We need a robot for the student design contest, just one, and only for this season. A driver steers it by radio on an indoor floor. In four minutes it has to gather golf balls (42.7 mm, 46 g), carry them and let them go one at a time so it can take each to a hole in the field. Most balls lie on the floor and a few stand on low posts. It should lift two at a time and carry at least six. Straight after that comes a tug of war by a rope at the back. The hitch must take 40 N, and I want the robot to pull as hard as its tyres allow.

At the start it must fit a 500 mm square and stand no higher than 300 mm. It may unfold after that. The mass limit is 6 kg. It should drive at about 0.5 m/s. Use the 7.2 V stick packs we already own (six cells, 135 x 46 x 24 mm, 2.4 Ah), and get three matches out of a charge. A marshal must be able to cut all the drives with one switch. Count on a room of 25 °C.

The university workshop builds it: sheet work and small machined parts, with students doing the assembly by hand in the evenings. There is no money for moulds or special tooling. Keep material and bought parts under about 600 euros; labour is free. Batteries and anything that wears will need changing between rounds, so don't bury them.

**Design reasoning**

**1. What the contest asks**

- Tug of war: at an estimated 4.5 kg the robot weighs 44 N. A 40 N pull needs a tyre friction of 0.9 with the whole weight on driven wheels.
- Turning on the spot: the tyres scrub at about 120 mm from the middle, with drive forces 172 mm out. That takes roughly 40 × 120 / 172 = 28 N of drive.
- Lifting: two balls weigh 0.9 N.
- Time: six balls, two at a time, are three strokes.

**2. Four driven wheels, two sizes**

Two driven wheels and two castors would be cheaper, but with half the weight on the driven pair the pull drops to about 20 N. So all four wheels are driven and the robot skid-steers. The wheelbase is 240 mm and the track about 345 mm.

The wheels are 125 mm in front and 80 mm behind, on identical brackets. The chassis therefore stands nose up by asin(22.5 / 240) = 5.4°, and balls roll to the rear without a powered conveyor. Gear ratios of 150:1 and 100:1 match the rims: 0.57 m/s in front, 0.54 m/s behind.

Each wheel has a 37 mm gearmotor with a 540-size can. A slipping tyre needs about 10 N × 62.5 mm = 0.62 N m in front, against 1.0 N m rated, and 10 N × 40 mm = 0.4 N m behind, against 0.7. The tyres slip before the motors tire. The wheels are bought solid castor wheels on turned aluminium axles. The gearhead's own bush is the only bearing. That saves parts and is a weak spot under side knocks: its load must be worked out, and an outer bearing added if it is too high.

**3. A cage that comes straight down on the ball**

The pickup is an acrylic cage, 118 × 96 × 76 mm, with six rubber strands 16 mm apart across its mouth. Pressed over a ball, the strands part and close beneath it. At the bottom of the stroke they are 9 to 16 mm above the floor, under the ball's middle at 21 mm.

A plain hinged arm could turn the cage over. To leave the same height for the store, its hinge would sit about 121 mm above the floor. The near edge of the mouth would then arrive 118 mm below the hinge and only 32 mm ahead of it, moving almost level, and would knock the ball away. A separate lift and wrist would cure that with a second drive.

Two toothed belts do both with one motion. The cage is tied to their backs. It rises 16.5 mm, turns 180° over the upper pulleys and then descends 93 mm straight. On the way back the balls fall out of its open bottom into a tray.

**4. Driving the cage**

Two hobby gearbox kits at 505.9:1 drive 36-tooth pulleys, and an upper shaft keeps the belts in step.

- Turning: 1.6 N of cage at 78 mm plus 0.9 N of balls at 100 mm is 0.21 N m. The two kits give 0.28 N m rated.
- Sliding: 0.28 N m / 17.2 mm = 16 N, for a load of 2.5 N.
- Speed: 20 rpm moves the belt 36 mm/s, so a stroke down and back takes about 9 s.

There are no limit switches. The kits' clutches slip when the cage lands.

**5. Balls in single file**

An open bin is simpler, but balls lying abreast can arch over its outlet, and it deals no fixed number. Here a vee tray feeds an upper ramp falling 5° to the right, a short chute to the rear and a lower ramp falling 23° to the left, which ends in a 5° run-out. The path of ball centres is about 320 mm; seven balls need 6 × 42.7 = 256 mm.

The outlet is a 48 mm hole in the base. The released ball stands on the floor inside it and holds the next one about 4 mm short of the gate, so the gate shuts freely between them. The robot then drags the ball to its hole. A third identical gearbox swings the gate 45°.

**6. Sheet frame**

The cost limit and the lack of tooling decide for flat acrylic: 5 mm for the base and uprights, 3 mm for the deck, hopper and cage, 2 mm for the tray. Of these, only the tray is bent. Machined aluminium plates would be tougher but cost more in stock and machine time. Screws in acrylic sit on 9 mm washers in the base, deck and uprights. Aluminium goes where loads concentrate: brackets, axles, posts, pulleys and cage strips.

The tow eye is an M4 bolt through the base: 40 N / (4 × 5 mm) = 2 MPa of bearing pressure. The rope pulls 11 mm above the plate, which bends the bolt with 440 N mm, about 145 MPa on its core.

**7. Relays, and resistors to tame them**

Twelve relays on two boards reverse the motors, which costs less than electronic drives for seven motors. Bare switching would let a stalled wheel motor draw 7.2 V / 0.21 Ω = 34 A. A 1 Ω resistor in series, with the wires and contacts, holds it to about 5.6 A.

With all tyres slipping at 2.3 A each, the resistors give off 4 × 2.3² = 21 W. They sit on an anodised plate 8 mm under the deck.

The pack feeds a 15 A slow-blow fuse and a two-pole switch at the rear. Four AA cells feed the controller and radio. Motor wire is 1.25 mm², signal wire 0.2 mm². Wires pass through a window in the deck or round its edge, clear of the ball lanes.

**Making**

- Flat acrylic: laser cut. Hopper and cage walls are cemented, most of them located by tabs or fingers; the cage's back wall is screwed on.
- Tray: laser cut, then bent hot.
- Motor brackets and corner angles: sawn from stock angle and drilled.
- Axles, deck posts, upper shaft: turned; the shaft also gets two milled flats.
- Pulleys: sawn from toothed bar, bored and drilled.
- Cage strips, switch bracket, resistor plate: laser-cut aluminium sheet; the bracket is folded.
- Circuit boards: etched, drilled and soldered.
- Bought: gearmotors, gearbox kits, wheels, belts, bushes, bands, relays, connectors, batteries and fasteners.

**Assembly and service**

1. Screw the brackets and gearmotors to the base.
2. Cement in the lower lane, upper lane, chute, strap and tray. Fit the uprights' corner angles, the tow eye and the gate drive.
3. Build the upper shaft, belts and uprights as one tower and clamp it with four screws.
4. Fit the cage gearboxes and lower pulleys, then raise the tower to set the belts.
5. Join the cage, string its bands and tie it to both belts at the same tooth.
6. Fit the controller to the deck before the resistor plate, which covers some of its nuts. Set the deck on its posts.
7. Add the relay boards, the pack's hanger under the right one, the batteries and the wheels. Plug in the harness last, then try every direction with the wheels raised.

For a belt change, cut the cage ties, free the lower pulleys, undo the four clamp screws and lift the tower out. The pack slides out once two releasable ties are opened.

**Check against the brief**

- Start size: met, about 411 wide, 380 long and 240 high, against 500, 500 and 300. While the cage swings, the robot is about 320 high and 500 long.
- Mass under 6 kg: 4.5 kg estimated, perhaps 5.2 kg with every fastener; to be weighed.
- Two balls a lift: torque met, 0.21 of 0.27 N m after belt losses. The push through the bands, and balls on posts, are to be tested.
- Six balls carried: met, room for seven (256 of 320 mm).
- One ball at a time: to be tested. Balls may arch on the upper ramp, and some gate strokes may deal none; if so, a slanting guide before the front rail and a longer gate opening must follow.
- Four minutes: three strokes take 27 s; driving time is to be tested.
- 0.5 m/s: met by calculation, 13.6 rad/s × 40 mm = 0.54 m/s.
- Hitch at 40 N: the bolt isn't shown to hold: 145 MPa leaves out its preload, and the bought eye's strength is unstated. Choose one of known strength and add both stresses; the bending of the acrylic round it is to be tested. Pulling that hard needs friction of 0.9; to be tested.
- Three matches a charge: 9.2 A for 240 s is 0.61 Ah, or 1.8 of 2.4 Ah for three, even with the tyres slipping throughout. The other 0.56 Ah must feed the tugs, small motors and relay coils. To be tested.
- One switch for all drives: met, its two poles part the pack from all seven motors.
- Radio steering: module fitted on the robot; the driver's transmitter is not yet designed and must follow; range to be tested.
- No moulds or special tooling: met by the methods under Making.
- Your stick packs: met, one hangs under the right of the deck.
- Changes between rounds: met for the bands, which hook over open tongues, for the stick pack, for the AA cells and for the wheels, each held by one cross screw and nut. Tape over the cells would have to be peeled off and renewed each time, so a 20 mm hook-and-loop strap holds their box, round the deck's rear edge and through a slot. It sits 8 mm left of the box's middle, to clear the switch bracket. A belt change means cutting four ties and driving out two pins; to be timed. Question to you: may the belts be renewed before the contest instead of between rounds?
- Room of 25 °C: heat to be tested, safe touch missed. The resistor plate may reach 90 °C over a full charge and the acrylic deck about 75 °C at its screws, near the 80 °C or so that acrylic bears for long, so let it cool between matches. If measurement confirms this, the plate must grow. The plate can still burn a hand that reaches for the pack, so before release a perforated guard must stand off the plate and its resistors. It slows the cooling and takes room from the wires: one dips between two resistors and others pass about 10 mm below them. Their new ways, the guard's openings and its fixings have to be worked out; then measure the guard, plate and deck with it fitted. The model does not yet have this guard.
- Cost: not costed; the parts list must be priced before ordering. Flat sheet, castor wheels, three identical gearbox kits and relays serve it.
- Other weak spots: a lively ball can bounce off the tray's open front or sides, and the tow bolt clears the floor by only about 6 mm. Both stay open: the tray needs raised edges, and we need from you the field's highest step to settle the bolt.

design.py (build123d, millimetres) builds the pieces and their assembly, and ends with product, the parts list, where each made piece names the folder of its shop programs. Its other words: bodies: what moves as one, the first standing still; joins: how the copies of a body hold; joints: a tree, each at 0 in the pose drawn; after: joints that move first; holds_by: the pair that keeps a setting, or hand, or load; stops: copies that meet at the end of a range; couples: gears, screws, belts and cables; rolls: how it runs on the floor; cables: drawn only; order: each copy with the way it comes from, and how far; show: about six seconds of the product at work; along: threaded on before the wire is fixed; yearly: how many are made in a year; spec: the ratings, loads, sizes and flows of such a product; turn: leaves its place by turning; drives: what moves each axis; tools: tool points with their payload. Part 1 of 3:

FILE: design.py
"""Golf-ball collecting contest robot: four driven wheels, a band-strung cage that rides on two belts, a ball hopper with a gate."""
import math
from collections import defaultdict
from functools import cache

from build123d import *


# Places are given in the chassis frame: origin at the middle of the front axle, y to the rear along the base, z square to the base.
FRONT_D, REAR_D, WHEELBASE = 125, 80, 240
TILT = math.degrees(math.asin((FRONT_D - REAR_D) / 2 / WHEELBASE))  # nose up, so that balls roll to the rear
CHASSIS = Pos(0, 0, FRONT_D / 2) * Rot(-TILT, 0, 0)

# Sheet, screws and fits
THICK, THIN, TRAY_T = 5, 3, 2  # acrylic
PLAY, SLOT_W = 0.4, 3.6  # of a tab along its slot; the slot for the thin sheet
M3_HOLE, M3_COARSE, M4_HOLE = 3.4, 3.6, 4.5
# Screws on acrylic take 0.3 N m and rely on their lock nuts: under 10 MPa beneath a large washer
WASHER, LARGE_WASHER, POST_WASHER = "Washer M3", "Large washer M3", "Washer M4"
WASHERS = {WASHER: (3.2, 7, 0.5), LARGE_WASHER: (3.2, 9, 0.8), POST_WASHER: (4.3, 9, 0.8)}  # bore, outside, thickness
LOCK_NUTS = {3: (5.5, 2.4, 4), 4: (7, 3.2, 5)}  # ISO 10511: across flats, hexagon, overall
EDGE = 0.5  # chamfers and lead-ins

# Base plate
BASE_TOP, HALF_WIDTH, BASE_FRONT, BASE_REAR = -21, 125, -98, 265
NOTCH_X, NOTCH_Y = 69, -67
SPARE_HOLES = (125, 145, 165, 185)  # for M3, in line with the posts
TOW_Y, TOW_SHANK = 250, 12

# Drive motors: 540 can on a 37 mm spur gearhead, three M3 on a 31 circle, 6 mm D shaft
BRACKET_H, BRACKET_FOOT, BRACKET_L, BRACKET_T = 50, 25, 50, 3
FOOT_HOLE_X, FOOT_HOLE_Y = 13, 17
GEARHEAD_D, GEARHEAD_L, COLLAR_L, CAN_D, CAN_L, CAP_L = 37, 32, 3, 35.8, 46, 2.5
SHAFT_OFFSET, FACE_RING, BOSS_D, BOSS_L = 5, 31, 12, 6
MOTOR_SHAFT_D, MOTOR_SHAFT_L, MOTOR_FLAT, TAG_SPAN, TAG_L = 6, 21, 2.5, 24, 5
CROSS_HOLE_D, CROSS_HOLE_AT = 3.1, 15  # through the shaft's flat
FACE_HOLES = [(FACE_RING / 2 * math.cos(a), SHAFT_OFFSET + FACE_RING / 2 * math.sin(a)) for a in map(math.radians, (0, 120, 240))]
MOTOR_FACE = HALF_WIDTH - BRACKET_T

# Axles and wheels
AXLE_START, AXLE_D, AXLE_HUB, SPIGOT_D = 6.5, 15, 26, 12
AXLE_BORE, AXLE_BORE_L, AXLE_DRILL, AXLE_DRILL_L, AXLE_SCREW_AT = 6.02, 16, 5.8, 17, CROSS_HOLE_AT - AXLE_START  # for the motor's 6 mm shaft
AXLE_SCREW_L, AXLE_SCREW_HEAD = 16, 10.5  # a cross pin through both walls and the shaft, locked by a nut
SEAT_D = 12.05  # a press fit in the wheel's 12 mm bore
NUT_ROOM, THREAD_L, THREAD_PITCH, RELIEF_L, RELIEF_D, KNURL = 11, 15, 1.75, 4, 9.4, (2, 12)  # relief and knurl
FRONT_WHEEL = dict(d=FRONT_D, width=35, tread=23, rim=74, lip=60, hub=40)
REAR_WHEEL = dict(d=REAR_D, width=32, tread=22, rim=57, lip=48, hub=33)
WHEEL_BOSS, WHEEL_WEB, WHEEL_RIBS = 24, 3, 6

# Deck
POST_D, POST_L, POST_X, POST_YS, POST_TAP, POST_DRILL = 15, 130, 112, (87, 205), 11, 15
DECK_Z = BASE_TOP + POST_L
DECK_TOP = DECK_Z + THIN
DECK_FRONT, DECK_REAR, DECK_CORNER = 78, 258, 8
WINDOW = (-5, 35, 184, 205)  # cable way: x from, to, y from, to

# Six-speed gearbox kit: origin on the output shaft, motor toward +y
BOX_W, BOX_FRONT, BOX_BACK, BOX_TOP, BOX_DROP = 24, -11, 19, 12, 34
BOX_WIDEST, BOX_NARROWEST, BOX_ROOM, TIE_BOSS_R, SPARE_PINS = 29, 21, 18, 3.8, ((-5, -7), (-5, -20))  # it tapers to the front and to the foot
BOX_FOOT_X, BOX_FOOT_Y, BOX_FOOT_T = 20, 9, 3
BOX_SHAFT_D, BOX_SHAFT_L, BOX_PIN_AT, BOX_PIN_D = 4, 80, 28.5, 2
SMALL_MOTOR_D, SMALL_MOTOR_AT, SMALL_MOTOR_Y, SMALL_TAG = 23.8, (2.5, -20.5), (14, 43), 8
IDLER_AT, CROWN_AT, TIE_SCREW_AT = (9.6, 3.5), (0, -16.8), (-8.2, 9.2)
HORN_PIN_AT, HORN_T, HORN_HUB, HORN_L, HORN_R, HORN_HOLE_R = 5.5, 2.5, 8, 8, 11, 7.5
BOX_X, BOX_Y, BOX_Z = 98, -84, BASE_TOP + BOX_DROP

# Belt drive: HTD 3M, 36 teeth on both pulleys
PITCH, PULLEY_TEETH, BELT_TEETH, BELT_W, BELT_LAND, BELT_BACK = 3, 36, 98, 10, 0.38, 0.9
PITCH_R = PITCH * PULLEY_TEETH / (2 * math.pi)
PULLEY_D, GROOVE_D, GROOVE_R, TOOTH_TIP = 33.6, 1.9, 16.45, 0.3  # the section of HTD 3M pulley bar
CENTRES = PITCH * (BELT_TEETH - PULLEY_TEETH) / 2
PIVOT_Y, PIVOT_Z = BOX_Y, BOX_Z + CENTRES
LOWER_W, LOWER_OUT = 20, BOX_X - BOX_PIN_AT - HORN_PIN_AT
UPPER_W, UPPER_IN = 16, 47
BELT_X, BELT_SHIFT = 54.5, -2.5  # the belts' middles, from the cage's; both belts run on the left of their pulleys, and the cage with them
PULLEY_SCREWS = [(-HORN_HOLE_R, 0), (0, HORN_HOLE_R), (HORN_HOLE_R, 0)]  # the cross pin goes in by the fourth arm
LOWER_BORE, UPPER_BORE, SET_SCREW_D = 4.02, 6, 4
SHAFT_D, SHAFT_MIDDLE, SHAFT_STEP_D, JOURNAL_D, SHAFT_END = 8, 30, 7, 5.96, 78
SHAFT_FLAT, SHAFT_FLAT_L = 2.5, 8
BUSH_D, BUSH_GRIP, BUSH_FLANGE_T, END_FLOAT = 8, 0.05, 1, 0.5  # in an H7 seat

# Uprights
UPRIGHT_X, UPRIGHT_Y, UPRIGHT_NOSE, UPRIGHT_TAB, TENSION = UPPER_IN + UPPER_W + END_FLOAT + BUSH_FLANGE_T, -45, 11, 14, 2
UPRIGHT_REAR, UPRIGHT_KNEE = -20, (32, 20)  # between these heights the front edge steps back from the cross arm
ANGLE_LEG, ANGLE_T, ANGLE_L, ANGLE_HOLE, ANGLE_NEAR, ANGLE_FAR = 15, 2, 40, 8, 10, 15
REAR_ANGLE_L = 56

# Cage: two strips carry it, each tied on the back of a belt
STRIP_W, STRIP_T, STRIP_TOP, STRIP_BOTTOM, STRIP_SCREWS, SPARE_HOLE_Z = 15, 3, 155, 81, (122, 143), 163
HEEL_W, HEEL_END = 8, 60  # each strip's heel lies on its belt, and keeps the cage from leaning back or from riding up on a ball
COUNTERSINK_D, SUNK_HEAD_D = 6.8, 6.72  # ISO 10642 M3
STRIP_X, STRIP_Y = BELT_X + (BELT_W - STRIP_W) / 2, PIVOT_Y + PITCH_R + BELT_BACK  # flush with the belt's outer edge
CAGE_X, CAGE_FRONT, CAGE_BACK, CAGE_TOP, CAGE_BOTTOM = 56, STRIP_Y + STRIP_T, 33.5, 172, 96
FINGERS, FINGER_L, REAR_ANGLE_Z, SIDE_SPARE_HOLES = (110, 132, 154), 10, 132, ((4, 141), (4, 160))
BAND_YS, BAND_SPAN, BAND_T, BAND_H, BAND_Z, BAND_EYE = (-46.5, -14.5, 17.5), 16, 1.2, 2, 167, 4  # two strands hold 1.7 N, a ball weighs 0.45
# Two ties a strip keep it square to the belt. Each takes the place of a belt tooth that is pared off, and meshes like one
BELT_TIE_W, BELT_TIE_T, TIE_HEAD, TIE_HOLE, TIED_TEETH = 1.8, 0.8, 3.2, 2.2, (4, 6)  # teeth counted down the rear run
TIE_TAIL, TAIL_RISE = 39, {"left": 58, "right": 36}
TIE_ZS = [PIVOT_Z - (k + 0.5) * PITCH for k in TIED_TEETH]
# The belts take the cage up their rear run, over the upper pulleys, which turns it mouth down, and down their front run.
# There its rim is 3 above the floor and its bands are 9 to 16, under the middle of a 42.7 golf ball that lies on the floor. A ball on a post is met sooner.
CAGE_RISE, CAGE_SWING = PIVOT_Z - sum(TIE_ZS) / 2, 180
CAGE_DROP = CENTRES - CAGE_RISE

# Tray, hopper and gate
BEND_R, BEND_K = 4, 0.5
TRAY_APEX, TRAY_SLOPE, TRAY_LEG, TRAY_FRONT, TRAY_REAR = 43, 22, 69, -56, 34
STRAP_Y, STRAP_DEPTH, STRAP_LEG_X, STRAP_LEG, STRAP_TAB = -21, 11, 56, 12, 6
# The balls run in single file: right down the upper ramp, back over a chute, left down the lower ramp and along its run-out to the gate
LANE, LIP = 48, 8  # for a 42.7 golf ball; a rail's height over its ramp
BACK_LIP = 12  # the rail behind the lower ramp keeps the balls in when the robot backs into a post
HOPPER_X, HOPPER_FRONT, HOPPER_REAR, HOPPER_TOP, HOPPER_LOW, HOPPER_KNEE = 97, 33, 177, 55, 35, 107
HOPPER_TAB, HOPPER_TAB_X, SHORT_TAB = 20, 68, 8
WIRE_WAY, WIRE_WAY_D = (-20, -8), 9  # in the front wall, under the ramp
UPPER_RAMP, LOWER_RAMP, RUN_OUT = (0, 37, -5), (5, -12.9, 23), (5, -12.9, 5)  # x and z of a point on top, and the rise to the right
RAMP_END, RAMP_HEAD, RAIL_Y, FENCE_Y = -53, 30, 52, 91  # under the tray's edge the upper ramp reaches the front wall
UPPER_TABS, RAIL_TAB, RAIL_DEPTH = (-30, 10), 62, 7
LOWER_L, LOWER_TABS, RUN_OUT_L, RUN_OUT_TABS = 98, (20, 55), 58, (-12,)
FENCE_TOP, FENCE_DEPTH = 68, 14  # a backstop, as high as the middle of a ball that leaves the tray
END_TOP = 90  # the wall at the head of the upper ramp catches a ball that bounces off the tray
CHUTE_X, CHUTE_Z, CHUTE_FALL, CHUTE_L, CORNER_X = HOPPER_X - LANE, 26, 6, 31.5, 58
LANE_Y, LANE_TABS = HOPPER_REAR - LANE, (-30, 60)
# The outlet takes one ball, which stands on the floor and stops the next 4 short of the gate: the gate shuts freely between them
OUTLET_X, OUTLET_Y, PAD_END, GUIDE_TOP = -76, HOPPER_REAR - LANE / 2, -10, 1
GATE_FACE, GATE_Z, GATE_SWING = OUTLET_X + THIN / 2, 30, 45  # open, it is 20 clear of the ball
GATE_X, GATE_Y = GATE_FACE + BOX_PIN_AT + HORN_PIN_AT, HOPPER_REAR + THIN + BOX_DROP  # its gearbox stands on the hopper's back wall, motor up
GATE_L, GATE_W, GATE_HUB_R, GATE_LEG, GATE_TOE = 73, 20, 12, 6, (1, 7)

# Boards
PCB_T, SPACER_L, PCB_HOLE = 1.6, 4, 3.2  # spacers and screws
PCB_Z = DECK_TOP + SPACER_L
PCB_TOP = PCB_Z + PCB_T
RELAY, RELAY_PITCH, PIN_L = (29, 12.4, 25), 15, 3.5
RELAY_PINS, RELAY_HOLE, POWER_HOLE = [(x, s * 3.75) for x in (-12, 3, 8, 13) for s in (-1, 1)], 1.5, 1.7  # Finder 40.61, JST VH
# origin on the relay row at the front edge; side: the way to the motor plugs; motors: each channel's plugs; low: it switches 3.3 V
RIGHT_BOARD = dict(at=(79.5, 88), side=1, inner=29.5, outer=38.5, length=160, pairs=(29.5, 78.5, 140.5), plug_x=24, motors=((33,), (79, 111), (143,)), power=111, signals=(33, 79, 140), holes=(16, 96, 155), low=False)
LEFT_BOARD = dict(at=(-95.5, 100), side=-1, inner=27.5, outer=29.5, length=148, pairs=(32.5, 66.5, 119.5), plug_x=21.5, motors=((22,), (66,), (125,)), power=96, signals=(30, 50, 122), holes=(8, 81, 143), low=True)
PCB_INSET, SIGNAL_X, POWER_PITCH, SIGNAL_PITCH = 5, 18.5, 3.96, 2.54
POWER_PLUG_TOP, SIGNAL_PLUG_TOP, HEADER_T = 17, 16, 3.2
INLET_X, INLET_PITCH, INLET_HOLE, INLET, INLET_HEEL, INLET_PLUG_L = -13, 7.2, 2.7, (18.2, 15.5, 8.2), 1.85, 8.5  # XT60PW, on the right board
LEFT_INLET, LEFT_INLET_PITCH, LEFT_INLET_HOLE, LEFT_INLET_TOP = (5.2, 10.2, 10), 5, 1.8, 17  # XT30UPB, which no motor plug fits
CONTROL_AT, CONTROL_TURN, CONTROL_SIZE = (-66, 96), -22.5, (70, 100)  # origin at its front left corner
CONTROL_HOLES = [(5, 10), (65, 22), (65, 95), (5, 95)]
OUTPUTS = {"right": [(59, 52), (59, 65), (59, 78)], "left": [(26, 94), (37, 94), (48, 94)]}
CELL_PLUG_AT, GROUND_PLUG_AT, SPARE_INPUTS = (15, 94), (59, 39), [(6, 38), (19, 35), (43, 22), (42, 40)]
CPU_AT, CPU_SIZE, CPU_ROWS, SOCKET_H = (29, 66), (42, 30), 22.86, 11
RADIO_AT, RADIO_SIZE = (3, 75.5), (40, 27)

# Supply
PACK, PACK_X, PACK_FRONT, PACK_TIES = (46, 24, 135), 80, 82, (125, 165)  # six sub-C cells
TIE_W, TIE_T = 4.8, 1.2
HANGER_GAP, HANGER_EAR = 2, 12  # the ties slide straight through between the deck and the hanger
HANGER_Z = DECK_Z - HANGER_GAP - THIN
RESISTOR, RESISTOR_HOLES, RESISTOR_FOOT, RESISTOR_SPAN, RESISTOR_AXIS = (14, 27.3, 14.8), ((9.9, 9.15), (-9.9, -9.15)), (27.4, 9, 2), 51, 7  # 25 W case
SINK, SINK_AT, SINK_GAP, SINK_HOLES, RESISTOR_PITCH = (154, 80, 2), (-16, 135), 8, ((48, -9), (-48, 9)), 24  # the resistors' plate, under the deck
SINK_MIDDLE, SINK_CORNER, SOCKET_WAY = (-16, -4), 12, 20  # from the resistors' middle, clear of the pack and the cable way
RESISTOR_XS = [(k - 1.5) * RESISTOR_PITCH for k in range(4)]
PACK_PLUG_AT, PACK_PLUG_DROOP, PACK_PLUG = (86, 78, 127), math.radians(36), (13.5, 9, 47)
HOLDER, HOLDER_X, CELL_D, CELL_L, BAY_D = (60, 28, 31), -24, 14.3, 50.3, 14.7  # four AA cells
CELL_STRAP_X, CELL_STRAP_W, CELL_STRAP_T, CELL_STRAP_LAP, CELL_SLOT = -32, 20, 0.8, 26, (22, 3)  # beside the switch bracket; the slot is in the deck
PANEL_X, PANEL_Y, PANEL_SPAN, PANEL_H, PANEL_FOOT = 28, 244, (-47, 22), 42, 22  # origin over the switch
PANEL_T, PANEL_BEND_R, PANEL_HOLES = 2, 2.5, ((-14, 14), (14, 14))
SWITCH_CUT, SWITCH_DROP, SWITCH_DEPTH, SWITCH_TAB_L, SWITCH_TABS, SWITCH_POLES = (28.7, 22), 22, 17, 9, (0, 10), 11
FUSE_X, FUSE_CUT, FUSE_DEPTH, FUSE_TAB_L, FUSE_TABS = -32, 15.9, 36, 8, 8
TAPE_T, TAPE_W, TAPE_LAP, TAPE_STEP = 0.2, 50, 12, 5  # lap: onto what it holds; step: from the deck up to a board
LEFT_TAPE_X, LEFT_TAPE_W, SIDE_TAPE_Y = -106, 28, 180

UP = (Align.CENTER, Align.CENTER, Align.MIN)
DOWN = (Align.CENTER, Align.CENTER, Align.MAX)
CUT = Mode.SUBTRACT


def both(*points):
    """Each point and its mirror image in x."""
    return [(s * x, y) for x, y in points for s in (-1, 1)]


def symmetric(*half):
    """A closed outline from its right half, given from the bottom to the top."""
    return [*half, *[(-x, y) for x, y in reversed(half) if x]]


def section(*points):
    """A half section (radius, z) to revolve about z."""
    with BuildSketch(Plane.XZ) as sketch:
        Polygon(*points, align=None)
    return sketch.sketch


def rise(x, slope):
    return x * math.tan(math.radians(slope))


def board_holes(board):
    return [(board["side"] * x, y) for x in (PCB_INSET - board["inner"], board["outer"] - PCB_INSET) for y in board["holes"]]


def relay_rows(board):
    return [y + s * RELAY_PITCH / 2 for y in board["pairs"] for s in (-1, 1)]


def motor_plugs(board):
    return [y for channel in board["motors"] for y in channel]


def hanger_holes():
    """The front four screws of the right board."""
    return [(RIGHT_BOARD["at"][0] + x, RIGHT_BOARD["at"][1] + y) for x, y in board_holes(RIGHT_BOARD) if y != RIGHT_BOARD["holes"][-1]]


def over(ramp, x, high=0):
    """The point at x that is so high over a ramp."""
    return x, ramp[1] + rise(x - ramp[0], ramp[2]) + high


def lip_at(z, lip=LIP):
    """Where a rail of the lower ramp reaches a height."""
    return LOWER_RAMP[0] + (z - lip - LOWER_RAMP[1]) / rise(1, LOWER_RAMP[2]), z


def ramp_slots(ramp, tabs):
    """Where a ramp's tabs meet a wall."""
    return [Pos(*ramp[:2]) * Rot(0, 0, ramp[2]) * Pos(along, -THIN / 2) for along in tabs]


# ---------------------------------------------------------------- laser-cut acrylic

def make_base_plate():
    with BuildPart() as plate:
        with BuildSketch() as outline:
            Polygon(*symmetric((NOTCH_X, NOTCH_Y), (NOTCH_X, BASE_FRONT), (HALF_WIDTH, BASE_FRONT), (HALF_WIDTH, BASE_REAR)), align=None)
            fillet(outline.vertices(), 2)
            with Locations(*both(*[(HALF_WIDTH - FOOT_HOLE_X, y + s * FOOT_HOLE_Y) for y in (0, WHEELBASE) for s in (-1, 1)],
                                 *[(BOX_X + s * BOX_FOOT_X, BOX_Y + BOX_FOOT_Y) for s in (-1, 1)],
                                 *[(UPRIGHT_X + THICK + ANGLE_HOLE, UPRIGHT_Y + s * ANGLE_FAR) for s in (-1, 1)],
                                 *[(POST_X, y) for y in SPARE_HOLES])):
                Circle(M3_COARSE / 2, mode=CUT)
            with Locations(*both(*[(POST_X, y) for y in POST_YS]), (0, TOW_Y)):
                Circle(M4_HOLE / 2, mode=CUT)
            with Locations((OUTLET_X, OUTLET_Y)):  # a ball drops in here and is dragged along the floor to its hole
                Circle(LANE / 2, mode=CUT)
            with Locations(*both((UPRIGHT_X + THICK / 2, UPRIGHT_Y))):
                Rectangle(THICK + 2 * END_FLOAT, UPRIGHT_TAB + PLAY, mode=CUT)
            with Locations(*both((STRAP_LEG_X, STRAP_Y - THIN / 2))):
                Rectangle(STRAP_TAB + PLAY, SLOT_W, mode=CUT)
            with Locations(*both((HOPPER_TAB_X, HOPPER_FRONT - THIN / 2)), (0, FENCE_Y + THIN / 2), *[(x, y) for x in LANE_TABS for y in (LANE_Y - THIN / 2, HOPPER_REAR + THIN / 2)]):
                Rectangle(HOPPER_TAB + PLAY, SLOT_W, mode=CUT)
            with Locations((HOPPER_X + THIN / 2, (HOPPER_FRONT + HOPPER_REAR) / 2)):
                Rectangle(SLOT_W, 2 * HOPPER_TAB + PLAY, mode=CUT)
        extrude(amount=THICK)
    return plate.part


def make_deck():
    x0, x1, y0, y1 = WINDOW
    control = Pos(*CONTROL_AT) * Rot(0, 0, CONTROL_TURN)
    with BuildPart() as deck:
        with BuildSketch() as outline:
            with Locations((0, (DECK_FRONT + DECK_REAR) / 2)):
                Rectangle(2 * HALF_WIDTH, DECK_REAR - DECK_FRONT)
            fillet(outline.vertices().group_by(Axis.Y)[-1], DECK_CORNER)
            fillet(outline.vertices().group_by(Axis.Y)[0], 2)
            with Locations(*both(*[(POST_X, y) for y in POST_YS])):
                Circle(M4_HOLE / 2, mode=CUT)
            with Locations(*[(b["at"][0] + x, b["at"][1] + y) for b in (LEFT_BOARD, RIGHT_BOARD) for x, y in board_holes(b)], *[(control * Pos(*p)).position for p in CONTROL_HOLES]):
                Circle(M3_HOLE / 2, mode=CUT)
            with Locations(((x0 + x1) / 2, (y0 + y1) / 2)):
                RectangleRounded(x1 - x0, y1 - y0, 3, mode=CUT)
            with Locations((CELL_STRAP_X, DECK_REAR - HOLDER[1] - 2 - CELL_SLOT[1] / 2)):  # for the strap, close in front of the cell holder
                RectangleRounded(*CELL_SLOT, 1, mode=CUT)
            with Locations(*[(PANEL_X + x, PANEL_Y - y) for x, y in PANEL_HOLES], *[(SINK_AT[0] + x, SINK_AT[1] + y) for x, y in SINK_HOLES]):
                Circle(M3_HOLE / 2, mode=CUT)
        extrude(amount=THIN)
    return deck.part


def make_pack_hanger():
    (left, front), *_, (right, rear) = hanger_holes()
    with BuildPart() as hanger:
        with BuildSketch() as outline:
            with Locations((PACK_X, (front + rear) / 2)):
                Rectangle(PACK[0], rear - front)
            with Locations(*[((left + right) / 2, y) for y in (front, rear)]):
                SlotCenterToCenter(right - left, HANGER_EAR)
            fillet(outline.vertices().filter_by(lambda v: front < v.Y < rear and abs(abs(v.X - PACK_X) - PACK[0] / 2) < 0.01), 1.5)
            with Locations(*hanger_holes()):
                Circle(M3_HOLE / 2, mode=CUT)
        extrude(amount=THIN)
    return hanger.part


def make_upright():
    front, heel, top, foot = PIVOT_Y - UPRIGHT_NOSE, UPRIGHT_Y - ANGLE_L / 2, PIVOT_Z + UPRIGHT_NOSE, BASE_TOP + TENSION / 2
    with BuildPart() as upright:
        with BuildSketch() as outline:
            Polygon((front, top), (front, UPRIGHT_KNEE[0]), (heel, UPRIGHT_KNEE[1]), (heel, foot), (UPRIGHT_REAR, foot), (UPRIGHT_REAR, top), align=None)
            for corner, radius in (((front, top), UPRIGHT_NOSE), ((UPRIGHT_REAR, top), 2), ((front, UPRIGHT_KNEE[0]), 2), ((heel, UPRIGHT_KNEE[1]), 3)):
                fillet(outline.vertices().sort_by_distance((*corner, 0))[0], radius)
            with Locations((UPRIGHT_Y, foot - THICK / 2)):
                Rectangle(UPRIGHT_TAB, THICK)
            with Locations((PIVOT_Y, PIVOT_Z)):
                Circle(BUSH_D / 2, mode=CUT)
            with Locations(*[(UPRIGHT_Y + s * ANGLE_NEAR, BASE_TOP + ANGLE_HOLE) for s in (-1, 1)]):  # it slides up or down to set the belt
                SlotCenterToCenter(TENSION, M3_COARSE, rotation=90, mode=CUT)
        extrude(amount=THICK)
    return upright.part


def make_tray_strap():
    inner, outer = STRAP_LEG_X - STRAP_LEG / 2, STRAP_LEG_X + STRAP_LEG / 2
    with BuildPart() as strap:  # it stands on the base, clear of the uprights
        with BuildSketch():
            Polygon(*symmetric((0, TRAY_APEX - STRAP_DEPTH), (inner, TRAY_APEX - STRAP_DEPTH + rise(inner, TRAY_SLOPE)), (inner, BASE_TOP), (outer, BASE_TOP),
                               (outer, TRAY_APEX + rise(outer, TRAY_SLOPE)), (0, TRAY_APEX)), align=None)
            with Locations(*both((STRAP_LEG_X, BASE_TOP - THICK / 2))):
                Rectangle(STRAP_TAB, THICK)
        extrude(amount=THIN)
    return strap.part


def make_tray():
    """A sheet bent to a vee along y; the origin is where the undersides of its legs would meet."""
    a, outer = math.radians(TRAY_SLOPE), BEND_R + TRAY_T
    centre = outer / math.cos(a)
    on_arc = lambda r, s: (s * r * math.sin(a), centre - r * math.cos(a))
    tip = lambda h, s: (s * (TRAY_LEG * math.cos(a) - h * math.sin(a)), TRAY_LEG * math.sin(a) + h * math.cos(a))
    with BuildPart() as sheet:
        with BuildSketch(Plane.XZ):
            with BuildLine():
                for s in (-1, 1):
                    Polyline(on_arc(outer, s), tip(0, s), tip(TRAY_T, s), on_arc(BEND_R, s))
                for r in (BEND_R, outer):
                    ThreePointArc(on_arc(r, -1), (0, centre - r), on_arc(r, 1))
            make_face()
        extrude(amount=TRAY_REAR - TRAY_FRONT, dir=(0, 1, 0))
    return sheet.part


def ramp(outline, tabs, tab=(SHORT_TAB, THIN)):
    with BuildPart() as plate:
        with BuildSketch():
            Polygon(*outline, align=None)
            with Locations(*tabs):
                Rectangle(*tab)
        extrude(amount=THIN)
    return plate.part


def make_upper_ramp():
    return ramp([(RAMP_END + EDGE, HOPPER_FRONT), (RAMP_HEAD, HOPPER_FRONT), (RAMP_HEAD, RAIL_Y), (HOPPER_X, RAIL_Y), (HOPPER_X, FENCE_Y), (RAMP_END + EDGE, FENCE_Y)],
                [(RAIL_TAB, RAIL_Y - THIN / 2), *[(x, y) for x in UPPER_TABS for y in (HOPPER_FRONT - THIN / 2, FENCE_Y + THIN / 2)]])


def lane_ramp(start, end, tabs):
    return ramp([(start, LANE_Y), (end, LANE_Y), (end, HOPPER_REAR), (start, HOPPER_REAR)], [(x, y) for x in tabs for y in (LANE_Y - THIN / 2, HOPPER_REAR + THIN / 2)])


def make_lower_ramp():
    return lane_ramp(0, LOWER_L, LOWER_TABS)


def make_run_out():
    return lane_ramp(-RUN_OUT_L, 0, RUN_OUT_TABS)


def make_chute():
    return ramp([(CHUTE_X, 0), (HOPPER_X, 0), (HOPPER_X, CHUTE_L), (CHUTE_X, CHUTE_L)], [(x, CHUTE_L / 2) for x in (CHUTE_X - THIN / 2, HOPPER_X + THIN / 2)], (THIN, SHORT_TAB))


def wall(outline, tabs=(), tab=HOPPER_TAB, slots=(), holes=(), hole_d=M3_HOLE):
    """A flat wall of the hopper, with its tabs into the base, its slots for a ramp and its holes."""
    with BuildPart() as plate:
        with BuildSketch():
            Polygon(*outline, align=None)
            for x in tabs:
                with Locations((x, BASE_TOP - THICK / 2)):
                    Rectangle(tab, THICK)
            for slot in slots:
                with Locations(slot):
                    Rectangle(SHORT_TAB + PLAY, SLOT_W, mode=CUT)
            for hole in holes:
                with Locations(hole):
                    Circle(hole_d / 2, mode=CUT)
        extrude(amount=THIN, dir=(0, 0, 1))
    return plate.part


def make_hopper_front():
    half, notch = HOPPER_X + THIN, (HOPPER_TOP - TRAY_APEX) / rise(1, TRAY_SLOPE)
    outline = symmetric((half, BASE_TOP), (half, HOPPER_TOP), (notch, HOPPER_TOP), (0, TRAY_APEX))
    return wall(outline, (-HOPPER_TAB_X, HOPPER_TAB_X), slots=ramp_slots(UPPER_RAMP, UPPER_TABS), holes=[WIRE_WAY], hole_d=WIRE_WAY_D)


def chute_slot():
    return ramp_slots((FENCE_Y + THIN + PLAY, CHUTE_Z, -CHUTE_FALL), [CHUTE_L / 2])


def make_hopper_side():
    rear = HOPPER_REAR + THIN
    return wall([(HOPPER_FRONT, BASE_TOP), (rear, BASE_TOP), (rear, HOPPER_LOW), (HOPPER_KNEE, HOPPER_LOW), (HOPPER_FRONT, HOPPER_TOP)], [(HOPPER_FRONT + HOPPER_REAR) / 2], 2 * HOPPER_TAB, chute_slot())


def make_chute_rail():
    front, rear, low = FENCE_Y + THIN, LANE_Y - THIN, CHUTE_Z - 2 * LIP
    return wall([(front, low), (rear, low), (rear, CHUTE_Z + LIP - rise(rear - front, CHUTE_FALL)), (front, CHUTE_Z + LIP)], slots=chute_slot())


def make_hopper_end():
    low = over(UPPER_RAMP, RAMP_END, -RAIL_DEPTH)[1]  # it closes the head of the upper ramp
    return wall([(HOPPER_FRONT, low), (FENCE_Y, low), (FENCE_Y, END_TOP), (HOPPER_FRONT + LIP, END_TOP), (HOPPER_FRONT, HOPPER_TOP)])


def make_front_rail():
    start = RAMP_HEAD + EDGE
    return wall([over(UPPER_RAMP, *p) for p in ((start, -RAIL_DEPTH), (HOPPER_X, -RAIL_DEPTH), (HOPPER_X, LIP), (start + LIP, LIP), (start, 0))], slots=ramp_slots(UPPER_RAMP, [RAIL_TAB]))


def make_rear_rail():
    """It stands on the base behind the tray, and is cut down where the balls leave for the chute."""
    left = RAMP_END - THIN
    edge = ((RAMP_HEAD, -FENCE_DEPTH), (HOPPER_X, -FENCE_DEPTH), (HOPPER_X, -EDGE), (CHUTE_X, -EDGE), (CHUTE_X, LIP), (RAMP_HEAD, LIP))
    return wall([(left, BASE_TOP), (RAMP_HEAD, BASE_TOP), *[over(UPPER_RAMP, *p) for p in edge], (RAMP_HEAD, FENCE_TOP), (left, FENCE_TOP)], [0], slots=ramp_slots(UPPER_RAMP, UPPER_TABS))


def lane_wall(right, left=(), holes=(), lip=LIP):
    """Its top edge falls with the lower ramp, and runs on level past the outlet."""
    end = OUTLET_X - LANE / 2 - THIN
    return wall([(end, BASE_TOP), (HOPPER_X, BASE_TOP), *right, lip_at(GUIDE_TOP, lip), *left, (end, GUIDE_TOP)], LANE_TABS,
                slots=ramp_slots(LOWER_RAMP, LOWER_TABS) + ramp_slots(RUN_OUT, RUN_OUT_TABS), holes=holes)


def make_lane_wall():
    sill = CHUTE_Z - rise(CHUTE_L, CHUTE_FALL) - 1
    return lane_wall([(HOPPER_X, sill), lip_at(sill)])


def make_hopper_back():
    step = GATE_FACE + 2  # the pad for the gate's gearbox
    return lane_wall([(HOPPER_X, HOPPER_LOW), (CORNER_X, HOPPER_LOW), over(LOWER_RAMP, CORNER_X, BACK_LIP)], [(PAD_END, GUIDE_TOP), (PAD_END, HOPPER_TOP), (step, HOPPER_TOP), (step, GUIDE_TOP)],
                     [(GATE_X + s * BOX_FOOT_X, GATE_Z + BOX_FOOT_Y) for s in (-1, 1)], BACK_LIP)


def make_outlet_end():
    return wall([(LANE_Y, BASE_TOP), (HOPPER_REAR, BASE_TOP), (HOPPER_REAR, GUIDE_TOP + LIP), (LANE_Y, GUIDE_TOP + LIP)])


def make_gate():
    drop = GATE_Z - GUIDE_TOP
    toe = [tuple(Vector(-BOX_DROP, -drop - down).rotate(Axis.Z, GATE_SWING))[:2] for down in GATE_TOE]  # open, it lies against the hopper's back wall
    crotch = (-2 * GATE_LEG, -drop / 2)
    with BuildPart() as gate:
        with BuildSketch() as outline:
            Polygon((0, GATE_HUB_R), (-GATE_L, GATE_W - drop), (-GATE_L, -drop), (THIN - BOX_DROP, -drop), crotch, *toe, (GATE_LEG, toe[0][1]), (GATE_LEG, 0), align=None)
            fillet([*outline.vertices().group_by(Axis.X)[0], outline.vertices().sort_by_distance((*crotch, 0))[0]], 4)
            Circle(GATE_HUB_R)
            Circle((BOX_SHAFT_D + PLAY) / 2, mode=CUT)
            with Locations(*both((HORN_HOLE_R, 0))):
                Circle(M3_HOLE / 2, mode=CUT)
        extrude(amount=THIN)
    return gate.part


def make_cage_side():
    eye = (BAND_SPAN - BAND_T + BAND_EYE) / 2 - 0.1
    with BuildPart() as side:
        with BuildSketch():
            with Locations((CAGE_FRONT + THIN, CAGE_BOTTOM)):
                Rectangle(CAGE_BACK - CAGE_FRONT - THIN, CAGE_TOP - CAGE_BOTTOM, align=Align.MIN)
            with Locations(*[(CAGE_FRONT + THIN / 2, z) for z in FINGERS]):
                Rectangle(THIN, FINGER_L)
            with Locations(*[(y + s * eye, BAND_Z) for y in BAND_YS for s in (-1, 1)]):  # each band hooks round a tongue
                Circle(BAND_EYE / 2, mode=CUT)
            with Locations(*[(y + s * (eye + (BAND_EYE - THIN) / 2), BAND_Z) for y in BAND_YS for s in (-1, 1)]):
                Rectangle(THIN, CAGE_TOP - BAND_Z, align=(Align.CENTER, Align.MIN), mode=CUT)
            with Locations(*[(CAGE_BACK - THIN - ANGLE_HOLE, REAR_ANGLE_Z + s * ANGLE_FAR) for s in (-1, 1)], *SIDE_SPARE_HOLES):
                Circle(M3_HOLE / 2, mode=CUT)
        extrude(amount=THIN)
    return side.part


def make_cage_front():
    with BuildPart() as front:
        with BuildSketch():
            with Locations((0, CAGE_BOTTOM)):
                Rectangle(2 * (CAGE_X + THIN), CAGE_TOP - CAGE_BOTTOM, align=(Align.CENTER, Align.MIN))
            with Locations(*both(*[(CAGE_X + THIN / 2, z) for z in FINGERS])):
                Rectangle(THIN, FINGER_L + PLAY, mode=CUT)
            with Locations(*both(*[(STRIP_X, z) for z in (*STRIP_SCREWS, SPARE_HOLE_Z)])):
                Circle(M3_HOLE / 2, mode=CUT)
        extrude(amount=THIN)
    return front.part


def make_cage_back():
    with BuildPart() as back:
        with BuildSketch():
            with Locations((0, CAGE_BOTTOM)):
                Rectangle(2 * CAGE_X, CAGE_TOP - CAGE_BOTTOM, align=(Align.CENTER, Align.MIN))
            with Locations(*both(*[(CAGE_X - ANGLE_HOLE, REAR_ANGLE_Z + s * ANGLE_NEAR) for s in (-1, 1)])):
                Circle(M3_HOLE / 2, mode=CUT)
        extrude(amount=THIN)
    return back.part


# ---------------------------------------------------------------- aluminium

def make_motor_bracket():
    with BuildPart() as bracket:
        with BuildSketch(Plane.XZ):
            Rectangle(BRACKET_FOOT, BRACKET_T, align=Align.MIN)
            Rectangle(BRACKET_T, BRACKET_H, align=Align.MIN)
        extrude(amount=BRACKET_L / 2, both=True)
        with BuildSketch(Plane.YZ):
            with Locations((0, -BASE_TOP)):
                Circle((BOSS_D + 0.3) / 2)
            with Locations(*[(-u, v - BASE_TOP) for u, v in FACE_HOLES]):
                Circle(M3_HOLE / 2)
        extrude(amount=BRACKET_T, mode=CUT)
        with Locations(*[(FOOT_HOLE_X, s * FOOT_HOLE_Y) for s in (-1, 1)]):
            Cylinder(M3_HOLE / 2, BRACKET_T, align=UP, mode=CUT)
    return bracket.part


def make_switch_bracket():
    left, right = PANEL_SPAN
    with BuildPart() as bracket:
        with BuildSketch(Plane.YZ.offset(left)) as side:
            Polygon((-PANEL_H, 0), (0, 0), (0, PANEL_FOOT), (-PANEL_T, PANEL_FOOT), (-PANEL_T, PANEL_T), (-PANEL_H, PANEL_T), align=None)
            for corner, radius in (((0, 0), PANEL_BEND_R + PANEL_T), ((-PANEL_T, PANEL_T), PANEL_BEND_R)):
                fillet(side.vertices().sort_by_distance((*corner, 0))[0], radius)
        extrude(amount=right - left)
        fillet(bracket.edges().filter_by(Axis.Z).group_by(Axis.Y)[0], 3)
        with BuildSketch():
            with Locations((0, -SWITCH_DROP)):
                Rectangle(*SWITCH_CUT)
            with Locations((FUSE_X, -SWITCH_DROP)):
                Rectangle(FUSE_CUT, FUSE_CUT)
        extrude(amount=PANEL_T, mode=CUT)
        with BuildSketch(Plane.XZ):
            with Locations(*PANEL_HOLES):
                Circle(M3_COARSE / 2)
        extrude(amount=PANEL_T, mode=CUT)
    return bracket.part


def make_resistor_plate():
    """The resistors' heat sink, clear anodised so that it radiates; origin amid the resistors."""
    nut = Vector(LEFT_BOARD["at"]) + Vector(board_holes(LEFT_BOARD)[0]) - Vector(SINK_AT)
    with BuildPart() as plate:
        with BuildSketch():
            with Locations(SINK_MIDDLE):
                RectangleRounded(*SINK[:2], SINK_CORNER)
            with Locations(*SINK_HOLES, *[(x + u, v) for x in RESISTOR_XS for u, v in RESISTOR_HOLES]):
                Circle(M3_HOLE / 2, mode=CUT)
            with Locations(nut):  # a socket reaches the left board's nut through it
                Circle(SOCKET_WAY / 2, mode=CUT)
        extrude(amount=SINK[2])
    return plate.part


def corner_angle(length):
    """The holes of the two legs are staggered, so that the nuts pass each other."""
    with BuildPart() as angle:
        with BuildSketch():
            Rectangle(ANGLE_LEG, ANGLE_T, align=Align.MIN)
            Rectangle(ANGLE_T, ANGLE_LEG, align=Align.MIN)
        extrude(amount=length / 2, both=True)
        for plane, spread in ((Plane.XZ, ANGLE_NEAR), (Plane.YZ, ANGLE_FAR)):
            with BuildSketch(plane):
                with Locations((ANGLE_HOLE, -spread), (ANGLE_HOLE, spread)):
                    Circle(M3_HOLE / 2)
            extrude(amount=ANGLE_T, both=True, mode=CUT)
    return angle.part


def make_corner_angle():
    return corner_angle(ANGLE_L)


def make_rear_corner_angle():
    return corner_angle(REAR_ANGLE_L)


def tie_holes(side):
    """Just inside the belt's inner edge, from the middle of the strip."""
    return [(side * (STRIP_W / 2 - BELT_W - BELT_TIE_T / 2), z) for z in TIE_ZS]


def cage_strip(side):
    """The screws lie flush in the face that rides on the belt."""
    outer, heel = side * STRIP_W / 2, side * (STRIP_W / 2 - HEEL_W)
    with BuildPart() as strip:
        with BuildSketch() as outline:
            Polygon((outer, HEEL_END), (outer, STRIP_TOP), (-outer, STRIP_TOP), (-outer, STRIP_BOTTOM), (heel, STRIP_BOTTOM), (heel, HEEL_END), align=None)
            fillet(outline.vertices().filter_by(lambda v: v.Y < TIE_ZS[-1]), 2)
            with Locations(*tie_holes(side)):
                Circle(TIE_HOLE / 2, mode=CUT)
        extrude(amount=STRIP_T, dir=(0, 0, 1))
        with Locations(*[(0, z, STRIP_T) for z in STRIP_SCREWS]):
            CounterSinkHole(M3_HOLE / 2, COUNTERSINK_D / 2, counter_sink_angle=90)
    return strip.part


def make_left_cage_strip():
    return cage_strip(-1)


def make_right_cage_strip():
    return cage_strip(1)


def axle_length(wheel):
    return AXLE_HUB + wheel["hub"] + NUT_ROOM


def axle(wheel):
    end, hub, spigot, bore = axle_length(wheel), AXLE_D / 2, SPIGOT_D / 2, AXLE_BORE / 2
    relief = end - THREAD_L
    with BuildPart() as part:
        revolve(section((bore + EDGE, 0), (hub - EDGE, 0), (hub, EDGE), (hub, AXLE_HUB - EDGE), (hub - EDGE, AXLE_HUB), (SEAT_D / 2, AXLE_HUB),
                        (SEAT_D / 2, relief - RELIEF_L - EDGE), (SEAT_D / 2 - EDGE, relief - RELIEF_L), (RELIEF_D / 2, relief - RELIEF_L), (RELIEF_D / 2, relief), (spigot, relief),
                        (spigot, end - 1.2), (spigot - 1.2, end), (0, end), (0, AXLE_DRILL_L), (AXLE_DRILL / 2, AXLE_DRILL_L), (AXLE_DRILL / 2, AXLE_BORE_L), (bore, AXLE_BORE_L), (bore, EDGE)), Axis.Z)
        with Locations(Location((0, 0, AXLE_SCREW_AT), (0, 90, 0))):  # M3 through both walls, for the cross screw
            Cylinder(1.5, AXLE_D, mode=CUT)
    return part.part


def make_front_axle():
    return axle(FRONT_WHEEL)


def make_rear_axle():
    return axle(REAR_WHEEL)


def make_deck_post():
    with BuildPart() as post:
        Cylinder(POST_D / 2, POST_L, align=UP)
        chamfer(post.edges().filter_by(GeomType.CIRCLE), EDGE)
        for end in (Location((0, 0, 0)), Location((0, 0, POST_L), (180, 0, 0))):  # M4
            with Locations(end):
                Cylinder(2, POST_TAP, align=UP, mode=CUT)
                Cylinder(1.65, POST_DRILL, align=UP, mode=CUT)
    return post.part


def make_cage_shaft():
    half = [(SHAFT_D / 2, SHAFT_MIDDLE), (SHAFT_STEP_D / 2, SHAFT_MIDDLE + EDGE), (SHAFT_STEP_D / 2, UPPER_IN), (JOURNAL_D / 2, UPPER_IN),
            (JOURNAL_D / 2, SHAFT_END - EDGE), (JOURNAL_D / 2 - EDGE, SHAFT_END), (0, SHAFT_END)]
    with BuildPart() as shaft:
        revolve(section(*[(r, -z) for r, z in reversed(half)], *half), Axis.Z)
        with Locations(*[(SHAFT_FLAT + 1, 0, s * (UPPER_IN + UPPER_W / 2)) for s in (-1, 1)]):
            Box(2, SHAFT_D, SHAFT_FLAT_L, mode=CUT)
    return shaft.part


@cache
def pulley_bar():
    with BuildSketch() as teeth:
        Circle(PULLEY_D / 2)
        with PolarLocations(GROOVE_R, PULLEY_TEETH, start_angle=180 / PULLEY_TEETH):
            Circle(GROOVE_D / 2, mode=CUT)
            Rectangle(GROOVE_D, GROOVE_D, align=(Align.MIN, Align.CENTER), mode=CUT)
        fillet(teeth.vertices().filter_by(lambda v: abs(Vector(v).length - PULLEY_D / 2) < 0.01 and abs(v.Y) > 0.01), TOOTH_TIP)
    return teeth.sketch


def pulley(bore, width):
    with BuildPart() as wheel:
        extrude(pulley_bar(), amount=width)
        revolve(section((0, 0), (bore / 2 + EDGE, 0), (bore / 2, EDGE), (bore / 2, width - EDGE), (bore / 2 + EDGE, width), (0, width)), Axis.Z, mode=CUT)
    return wheel.part


def make_lower_pulley():
    with BuildPart() as wheel:
        add(pulley(LOWER_BORE, LOWER_W))
        with Locations(*PULLEY_SCREWS):
            Cylinder(M3_HOLE / 2, LOWER_W, align=UP, mode=CUT)
    return wheel.part


def make_upper_pulley():
    with BuildPart() as wheel:
        add(pulley(UPPER_BORE, UPPER_W))
        with Locations(Location((0, 0, UPPER_W / 2), (0, 90, 0))):  # M4 set screw
            Cylinder(SET_SCREW_D / 2, PULLEY_D / 2, align=UP, mode=CUT)
    return wheel.part


# ---------------------------------------------------------------- circuit boards

def relay_board(board):
    with BuildPart() as pcb:
        with BuildSketch():
            with Locations((board["side"] * (board["outer"] - board["inner"]) / 2, board["length"] / 2)):
                Rectangle(board["inner"] + board["outer"], board["length"])
            with Locations(*board_holes(board)):
                Circle(PCB_HOLE / 2, mode=CUT)
            with Locations(*[(board["side"] * x, row + y) for row in relay_rows(board) for x, y in RELAY_PINS]):
                Circle(RELAY_HOLE / 2, mode=CUT)
            with Locations(*[(board["side"] * board["plug_x"], y + s * POWER_PITCH / 2) for y in motor_plugs(board) for s in (-1, 1)]):
                Circle(POWER_HOLE / 2, mode=CUT)
            x, pitch, hole = (board["plug_x"], LEFT_INLET_PITCH, LEFT_INLET_HOLE) if board["low"] else (INLET_X, INLET_PITCH, INLET_HOLE)
            with Locations(*[(board["side"] * x, board["power"] + s * pitch / 2) for s in (-1, 1)]):
                Circle(hole / 2, mode=CUT)
        extrude(amount=PCB_T)
    return pcb.part


def make_left_relay_board():
    return relay_board(LEFT_BOARD)


def make_right_relay_board():
    return relay_board(RIGHT_BOARD)


def make_controller_board():
    with BuildPart() as pcb:
        with BuildSketch():
            Rectangle(*CONTROL_SIZE, align=Align.MIN)
            with Locations(*CONTROL_HOLES):
                Circle(PCB_HOLE / 2, mode=CUT)
        extrude(amount=PCB_T)
    return pcb.part


# ---------------------------------------------------------------- bought: drive motors and wheels

def make_gearhead():
    with BuildPart() as head:
        with Locations((0, SHAFT_OFFSET)):
            Cylinder(GEARHEAD_D / 2, GEARHEAD_L, align=DOWN)
            chamfer(head.edges().filter_by(GeomType.CIRCLE), EDGE)
            Cylinder(GEARHEAD_D / 2 - 2, GEARHEAD_L + COLLAR_L, align=DOWN)
        Cylinder(BOSS_D / 2, BOSS_L, align=UP)
        with Locations((0, 0, BOSS_L)):
            Cylinder(MOTOR_SHAFT_D / 2 + 0.02, BOSS_L + 12, align=DOWN, mode=CUT)
        with Locations(*FACE_HOLES):
            Cylinder(1.5, 5, align=DOWN, mode=CUT)
    return head.part


def make_motor_can():
    top = -GEARHEAD_L - COLLAR_L
    with BuildPart() as can:
        with Locations((0, SHAFT_OFFSET, top)):
            Cylinder(CAN_D / 2, CAN_L, align=DOWN)
        fillet(can.edges().filter_by(GeomType.CIRCLE).sort_by(Axis.Z)[-1], 1.5)
        for turn, along, size in ((100, 6, (10, 2.5)), (280, 6, (10, 2.5)), (115, 23, (2.5, 13)), (150, 23, (2.5, 13)), (295, 23, (2.5, 13)), (330, 23, (2.5, 13)), (35, CAN_L - 3, (6, 6)), (215, CAN_L - 3, (6, 6))):
            with Locations(Location((0, SHAFT_OFFSET, top - along), (0, 0, turn)) * Pos(CAN_D / 2, 0, 0)):  # vents, magnet stops and end cap tags
                Box(3, *size, mode=CUT)
    return can.part


def make_motor_cap():
    top = -GEARHEAD_L - COLLAR_L - CAN_L
    with BuildPart() as cap:
        with Locations((0, SHAFT_OFFSET, top)):
            Cylinder(CAN_D / 2 - 1, CAP_L, align=DOWN)
            Cylinder(6.5, CAP_L + 4, align=DOWN)
            with Locations(*both((TAG_SPAN / 2, 0))):
                Box(0.8, 4, CAP_L + TAG_L, align=DOWN)
    return cap.part


def make_motor_shaft():
    with BuildPart() as shaft:
        with Locations((0, 0, MOTOR_SHAFT_L)):
            Cylinder(MOTOR_SHAFT_D / 2, MOTOR_SHAFT_L + 12, align=DOWN)
        chamfer(shaft.edges().filter_by(GeomType.CIRCLE).sort_by(Axis.Z)[-1], 0.4)
        with Locations((MOTOR_FLAT + 1, 0, MOTOR_SHAFT_L)):
            Box(2, MOTOR_SHAFT_D, 12, align=DOWN, mode=CUT)
        with Locations((0, 0, CROSS_HOLE_AT)):
            Cylinder(CROSS_HOLE_D / 2, MOTOR_SHAFT_D, rotation=(0, 90, 0), mode=CUT)
    return shaft.part


def make_tyre(d, width, tread, rim, lip, hub):
    r, side, shoulder = d / 2, width / 2, tread / 2
    with BuildPart() as tyre:
        with BuildSketch(Plane.XZ.shift_origin((0, 0, hub / 2))):
            with BuildLine():
                Polyline((rim / 2 + 3, -side), (rim / 2, 1 - side), (rim / 2, side - 1), (rim / 2 + 3, side))
                for s in (-1, 1):
                    ThreePointArc((rim / 2 + 3, s * side), ((rim / 2 + r) / 2, s * (0.7 * side + 0.3 * shoulder + 0.4)), (r - 2.5, s * (shoulder + 0.8)))
                    ThreePointArc((r - 2.5, s * (shoulder + 0.8)), (r - 1.3, s * (shoulder - 0.2)), (r - 0.8, s * (shoulder - 1.8)))
                ThreePointArc((r - 0.8, 1.8 - shoulder), (r, 0), (r - 0.8, shoulder - 1.8))
            make_face()
            with Locations((r + 0.4, -tread / 5), (r + 0.4, tread / 5)):  # two grooves
                Circle(1.9, mode=CUT)
        revolve(axis=Axis.Z)
    return tyre.part

def make_wheel_centre(d, width, tread, rim, lip, hub):
    edge, web = (hub - width) / 2 + 0.5, (hub - WHEEL_WEB) / 2
    half = [(SPIGOT_D / 2, EDGE), (SPIGOT_D / 2 + EDGE, 0), (WHEEL_BOSS / 2, 0), (WHEEL_BOSS / 2, web), (lip / 2 - 1, web), (lip / 2, edge + 1), (lip / 2 + 1, edge), (rim / 2 - 1, edge), (rim / 2, edge + 1)]
    with BuildPart() as centre:
        revolve(section(*half, *[(r, hub - z) for r, z in reversed(half)]), Axis.Z)
        with BuildSketch(Plane.XY.offset(edge + 4)):
            with PolarLocations((lip + WHEEL_BOSS) / 4, WHEEL_RIBS):
                Rectangle((lip - WHEEL_BOSS) / 2 + 2, WHEEL_WEB)
        extrude(amount=hub - 2 * edge - 8)
    return centre.part


# ---------------------------------------------------------------- bought: six-speed gearbox kit and belt

def make_gearbox_case():
    mx, mz = SMALL_MOTOR_AT
    wide, narrow, room, rear = BOX_WIDEST / 2, BOX_NARROWEST / 2, BOX_ROOM / 2, SMALL_MOTOR_Y[1] - 3
    with BuildPart() as case:
        with BuildSketch(Plane.YZ) as side:
            Polygon((BOX_FRONT + 1, -BOX_DROP), (rear, -BOX_DROP), (rear, -16), (BOX_BACK + 7, -14), (BOX_BACK, BOX_TOP), (5, BOX_TOP), (-4, 9), (BOX_FRONT, 9), (BOX_FRONT - 1, -12), align=None)
            fillet(side.vertices().group_by(Axis.Y)[-1], 4)
        extrude(amount=wide, both=True)
        with BuildSketch(Plane.XY.offset(-BOX_DROP)):  # the cheeks lean in to the front
            Polygon(*symmetric((BOX_W / 2 - 1, BOX_FRONT - 1), (BOX_W / 2, -4), (wide, 2), (wide, rear)), align=None)
        extrude(amount=BOX_DROP + BOX_TOP, mode=Mode.INTERSECT)
        with BuildSketch(Plane.XZ):  # and to the foot and the top
            Polygon(*symmetric((narrow, -BOX_DROP), (wide, -10), (wide, 5), (BOX_W / 2, BOX_TOP)), align=None)
        extrude(amount=rear, both=True, mode=Mode.INTERSECT)
        with BuildSketch(Plane.XZ.offset(-SMALL_MOTOR_Y[0] - 2)):  # motor cradle
            with Locations(SMALL_MOTOR_AT):
                Circle(SMALL_MOTOR_D / 2 + 1.3)
        extrude(amount=SMALL_MOTOR_Y[0] + 2 - rear)
        for (y, z), r, left, right in (((0, 0), 6, 16.5, 16), (IDLER_AT, 2.8, 16.5, 15.5), (CROWN_AT, 2.8, 16, 14.5), *[(at, 2.4, 15.5, 0) for at in SPARE_PINS]):  # bearing bosses
            with Locations(Location((-left, y, z), (0, 90, 0))):
                Cylinder(r, left + right, align=UP)
        with BuildSketch(Plane.XY.offset(-BOX_DROP)):  # feet
            with Locations((0, BOX_FOOT_Y)):
                RectangleRounded(2 * BOX_FOOT_X + 9, 14, 3)
            with Locations(*both((BOX_FOOT_X, BOX_FOOT_Y))):
                Circle(M3_HOLE / 2, mode=CUT)
        extrude(amount=BOX_FOOT_T)
        with BuildSketch(Plane.XZ.offset(-SMALL_MOTOR_Y[0])):  # and their gussets
            Polygon(*symmetric((BOX_FOOT_X + 2, BOX_FOOT_T - BOX_DROP), (BOX_FOOT_X + 2, 7 - BOX_DROP), (narrow, 14 - BOX_DROP)), align=None)
        extrude(amount=-1.5)
        with BuildSketch(Plane.YZ):  # gear room, open at the top
            Polygon((-9, -27), (12, -27), (12, -7), (17.5, -7), (17.5, BOX_TOP), (BOX_FRONT, BOX_TOP), (-9, 6.5), align=None)
        extrude(amount=room, both=True, mode=CUT)
        with BuildSketch(Plane.XZ.offset(1 - BOX_FRONT)):  # stepped window in front
            Polygon((-3, -27), (7.5, -27), (7.5, 7), (-room, 7), (-room, -11), (-3, -11), align=None)
        extrude(amount=-3, mode=CUT)
        with Locations(Location((0, *TIE_SCREW_AT), (0, 90, 0))):  # the round boss of the screw that ties the two halves
            Cylinder(TIE_BOSS_R, BOX_W)
            Cylinder(1, BOX_W, mode=CUT)
        with Locations(*[Location((room + 1, y, z), (0, 90, 0)) for y, z in SPARE_PINS]):
            Cylinder(1.8, 5, align=UP, mode=CUT)
        with Locations(Location((mx, SMALL_MOTOR_Y[0], mz), (-90, 0, 0))):
            Cylinder(SMALL_MOTOR_D / 2, 40, align=UP, mode=CUT)
            Cylinder(1.2, 6, mode=CUT)
        Cylinder(BOX_SHAFT_D / 2 + 0.03, 2 * BOX_W, rotation=(0, 90, 0), mode=CUT)
    return case.part


def make_gearbox_motor():
    mx, mz = SMALL_MOTOR_AT
    length = SMALL_MOTOR_Y[1] - SMALL_MOTOR_Y[0]
    with BuildPart() as motor:
        with Locations(Location((mx, SMALL_MOTOR_Y[0], mz), (-90, 0, 0))):
            Cylinder(SMALL_MOTOR_D / 2, length, align=UP)
            Cylinder(3.2, length + 2.5, align=UP)
            with Locations(*both((SMALL_TAG, 0))):
                Box(0.6, 2.5, length + 3, align=UP)
            Cylinder(1, 16, align=DOWN)
            with Locations((0, 0, -16)):  # pinion
                Cylinder(2.4, 5, align=DOWN)
    return motor.part


def kit_gear(at, r, teeth, x0, x1, hub, hub0, hub1, bore=0):
    with BuildPart() as gear:
        with BuildSketch(Plane.YZ.offset(x0)):
            with Locations(at):
                Polygon(*[((r - k % 2) * math.cos(math.pi * k / teeth), (r - k % 2) * math.sin(math.pi * k / teeth)) for k in range(2 * teeth)], align=None)
        extrude(amount=x1 - x0)
        with Locations(Location((hub0, *at), (0, 90, 0))):
            Cylinder(hub, hub1 - hub0, align=UP)
            if bore:
                Cylinder(bore / 2, 2 * BOX_W, mode=CUT)
    return gear.part


def make_crown_gear():
    return kit_gear(CROWN_AT, 8.5, 26, -2.5, 0, 1.5, -9, 9)


def make_idler_gear():
    return kit_gear(IDLER_AT, 7.5, 24, 4.8, 8.3, 2.1, -9, 9)


def make_stage_gear():
    return kit_gear((0, 0), 8, 26, 1, 4.5, 3, 1, 4.5, BOX_SHAFT_D)


def make_final_gear():
    return kit_gear((0, 0), 8, 26, -4, 0.5, 3.5, -8.9, 0.5, BOX_SHAFT_D)


def make_gearbox_shaft():
    with BuildPart() as shaft:
        Cylinder(BOX_SHAFT_D / 2, BOX_SHAFT_L, rotation=(0, 90, 0))
        chamfer(shaft.edges().filter_by(GeomType.CIRCLE), 0.4)
        with Locations(*both((BOX_PIN_AT, 0))):
            Cylinder(BOX_PIN_D / 2, BOX_SHAFT_D, rotation=(90, 0, 0), mode=CUT)
    return shaft.part


def make_gearbox_screw():
    with BuildPart() as screw:
        with Locations(Location((BOX_W / 2, *TIE_SCREW_AT), (0, 90, 0))):
            Cylinder(2.2, 1.6, align=UP)
            fillet(screw.edges().filter_by(GeomType.CIRCLE).sort_by(Axis.X)[-1], 1)
            Cylinder(1, BOX_W - 3, align=DOWN)
    return screw.part


def make_cross_arm():
    with BuildPart() as arm:
        with BuildSketch():
            for turn in (0, 90):
                SlotOverall(2 * HORN_R, 7, rotation=turn)
            with PolarLocations(HORN_HOLE_R, 4):
                Circle(1.6, mode=CUT)
        extrude(amount=HORN_T)
        Cylinder(HORN_HUB / 2, HORN_L, align=UP)
        Cylinder(BOX_SHAFT_D / 2 + 0.01, HORN_L, align=UP, mode=CUT)
        with Locations((0, 0, HORN_PIN_AT)):
            Cylinder(BOX_PIN_D / 2, HORN_HUB, rotation=(90, 0, 0), mode=CUT)
    return arm.part


def belt_point(s, h):
    """The point s along the pitch line, clockwise from the top of the pulley at the origin, and h outside it."""
    back, s = divmod(s, CENTRES + math.pi * PITCH_R)
    r, turn = PITCH_R + h, max(s - CENTRES, 0) / PITCH_R
    x, y = min(s, CENTRES) + r * math.sin(turn), r * math.cos(turn)
    return (CENTRES - x, -y) if back else (x, y)


def make_belt():
    tooth = ((-0.9, 0), (-0.45, 1.05), (0.45, 1.05), (0.9, 0))
    with BuildPart() as belt:
        with BuildSketch():
            with Locations((CENTRES / 2, 0)):
                SlotCenterToCenter(CENTRES, 2 * (PITCH_R + BELT_BACK))
            Polygon(*[belt_point((k + 0.5) * PITCH + u, -BELT_LAND - h) for k in range(BELT_TEETH) if k not in TIED_TEETH for u, h in tooth][::-1], align=None, mode=CUT)
        extrude(amount=BELT_W)
    return belt.part


def make_band():
    with BuildPart() as band:
        with BuildSketch():
            RectangleRounded(2 * (CAGE_X + THIN + BAND_T), BAND_SPAN + BAND_T, BAND_T)
            Rectangle(2 * (CAGE_X + THIN), BAND_SPAN - BAND_T, mode=CUT)
        extrude(amount=BAND_H / 2, both=True)
    return band.part


# ---------------------------------------------------------------- bought: electrical parts

def make_relay():
    with BuildPart() as relay:
        Box(*RELAY, align=UP)
        fillet(relay.edges().filter_by(Axis.Z), 0.6)
        with Locations((0, 0, RELAY[2])):
            Cylinder(1.5, 0.3, align=DOWN, mode=CUT)
        with Locations(*RELAY_PINS):
            Box(0.5, 1, PIN_L, align=DOWN)
    return relay.part


def header(pitch, pin, size, height):
    """Two pins along y and a locking wall at +x."""
    with BuildPart() as part:
        with Locations((0.6, 0)):
            Box(size[0] + 1.2, size[1], HEADER_T, align=UP)
        with Locations((size[0] / 2 + 0.65, 0)):
            Box(1.1, size[1] - 2, height, align=UP)
        with Locations((0, -pitch / 2), (0, pitch / 2)):
            Box(pin, pin, height - 0.5, align=UP)
    return part.part
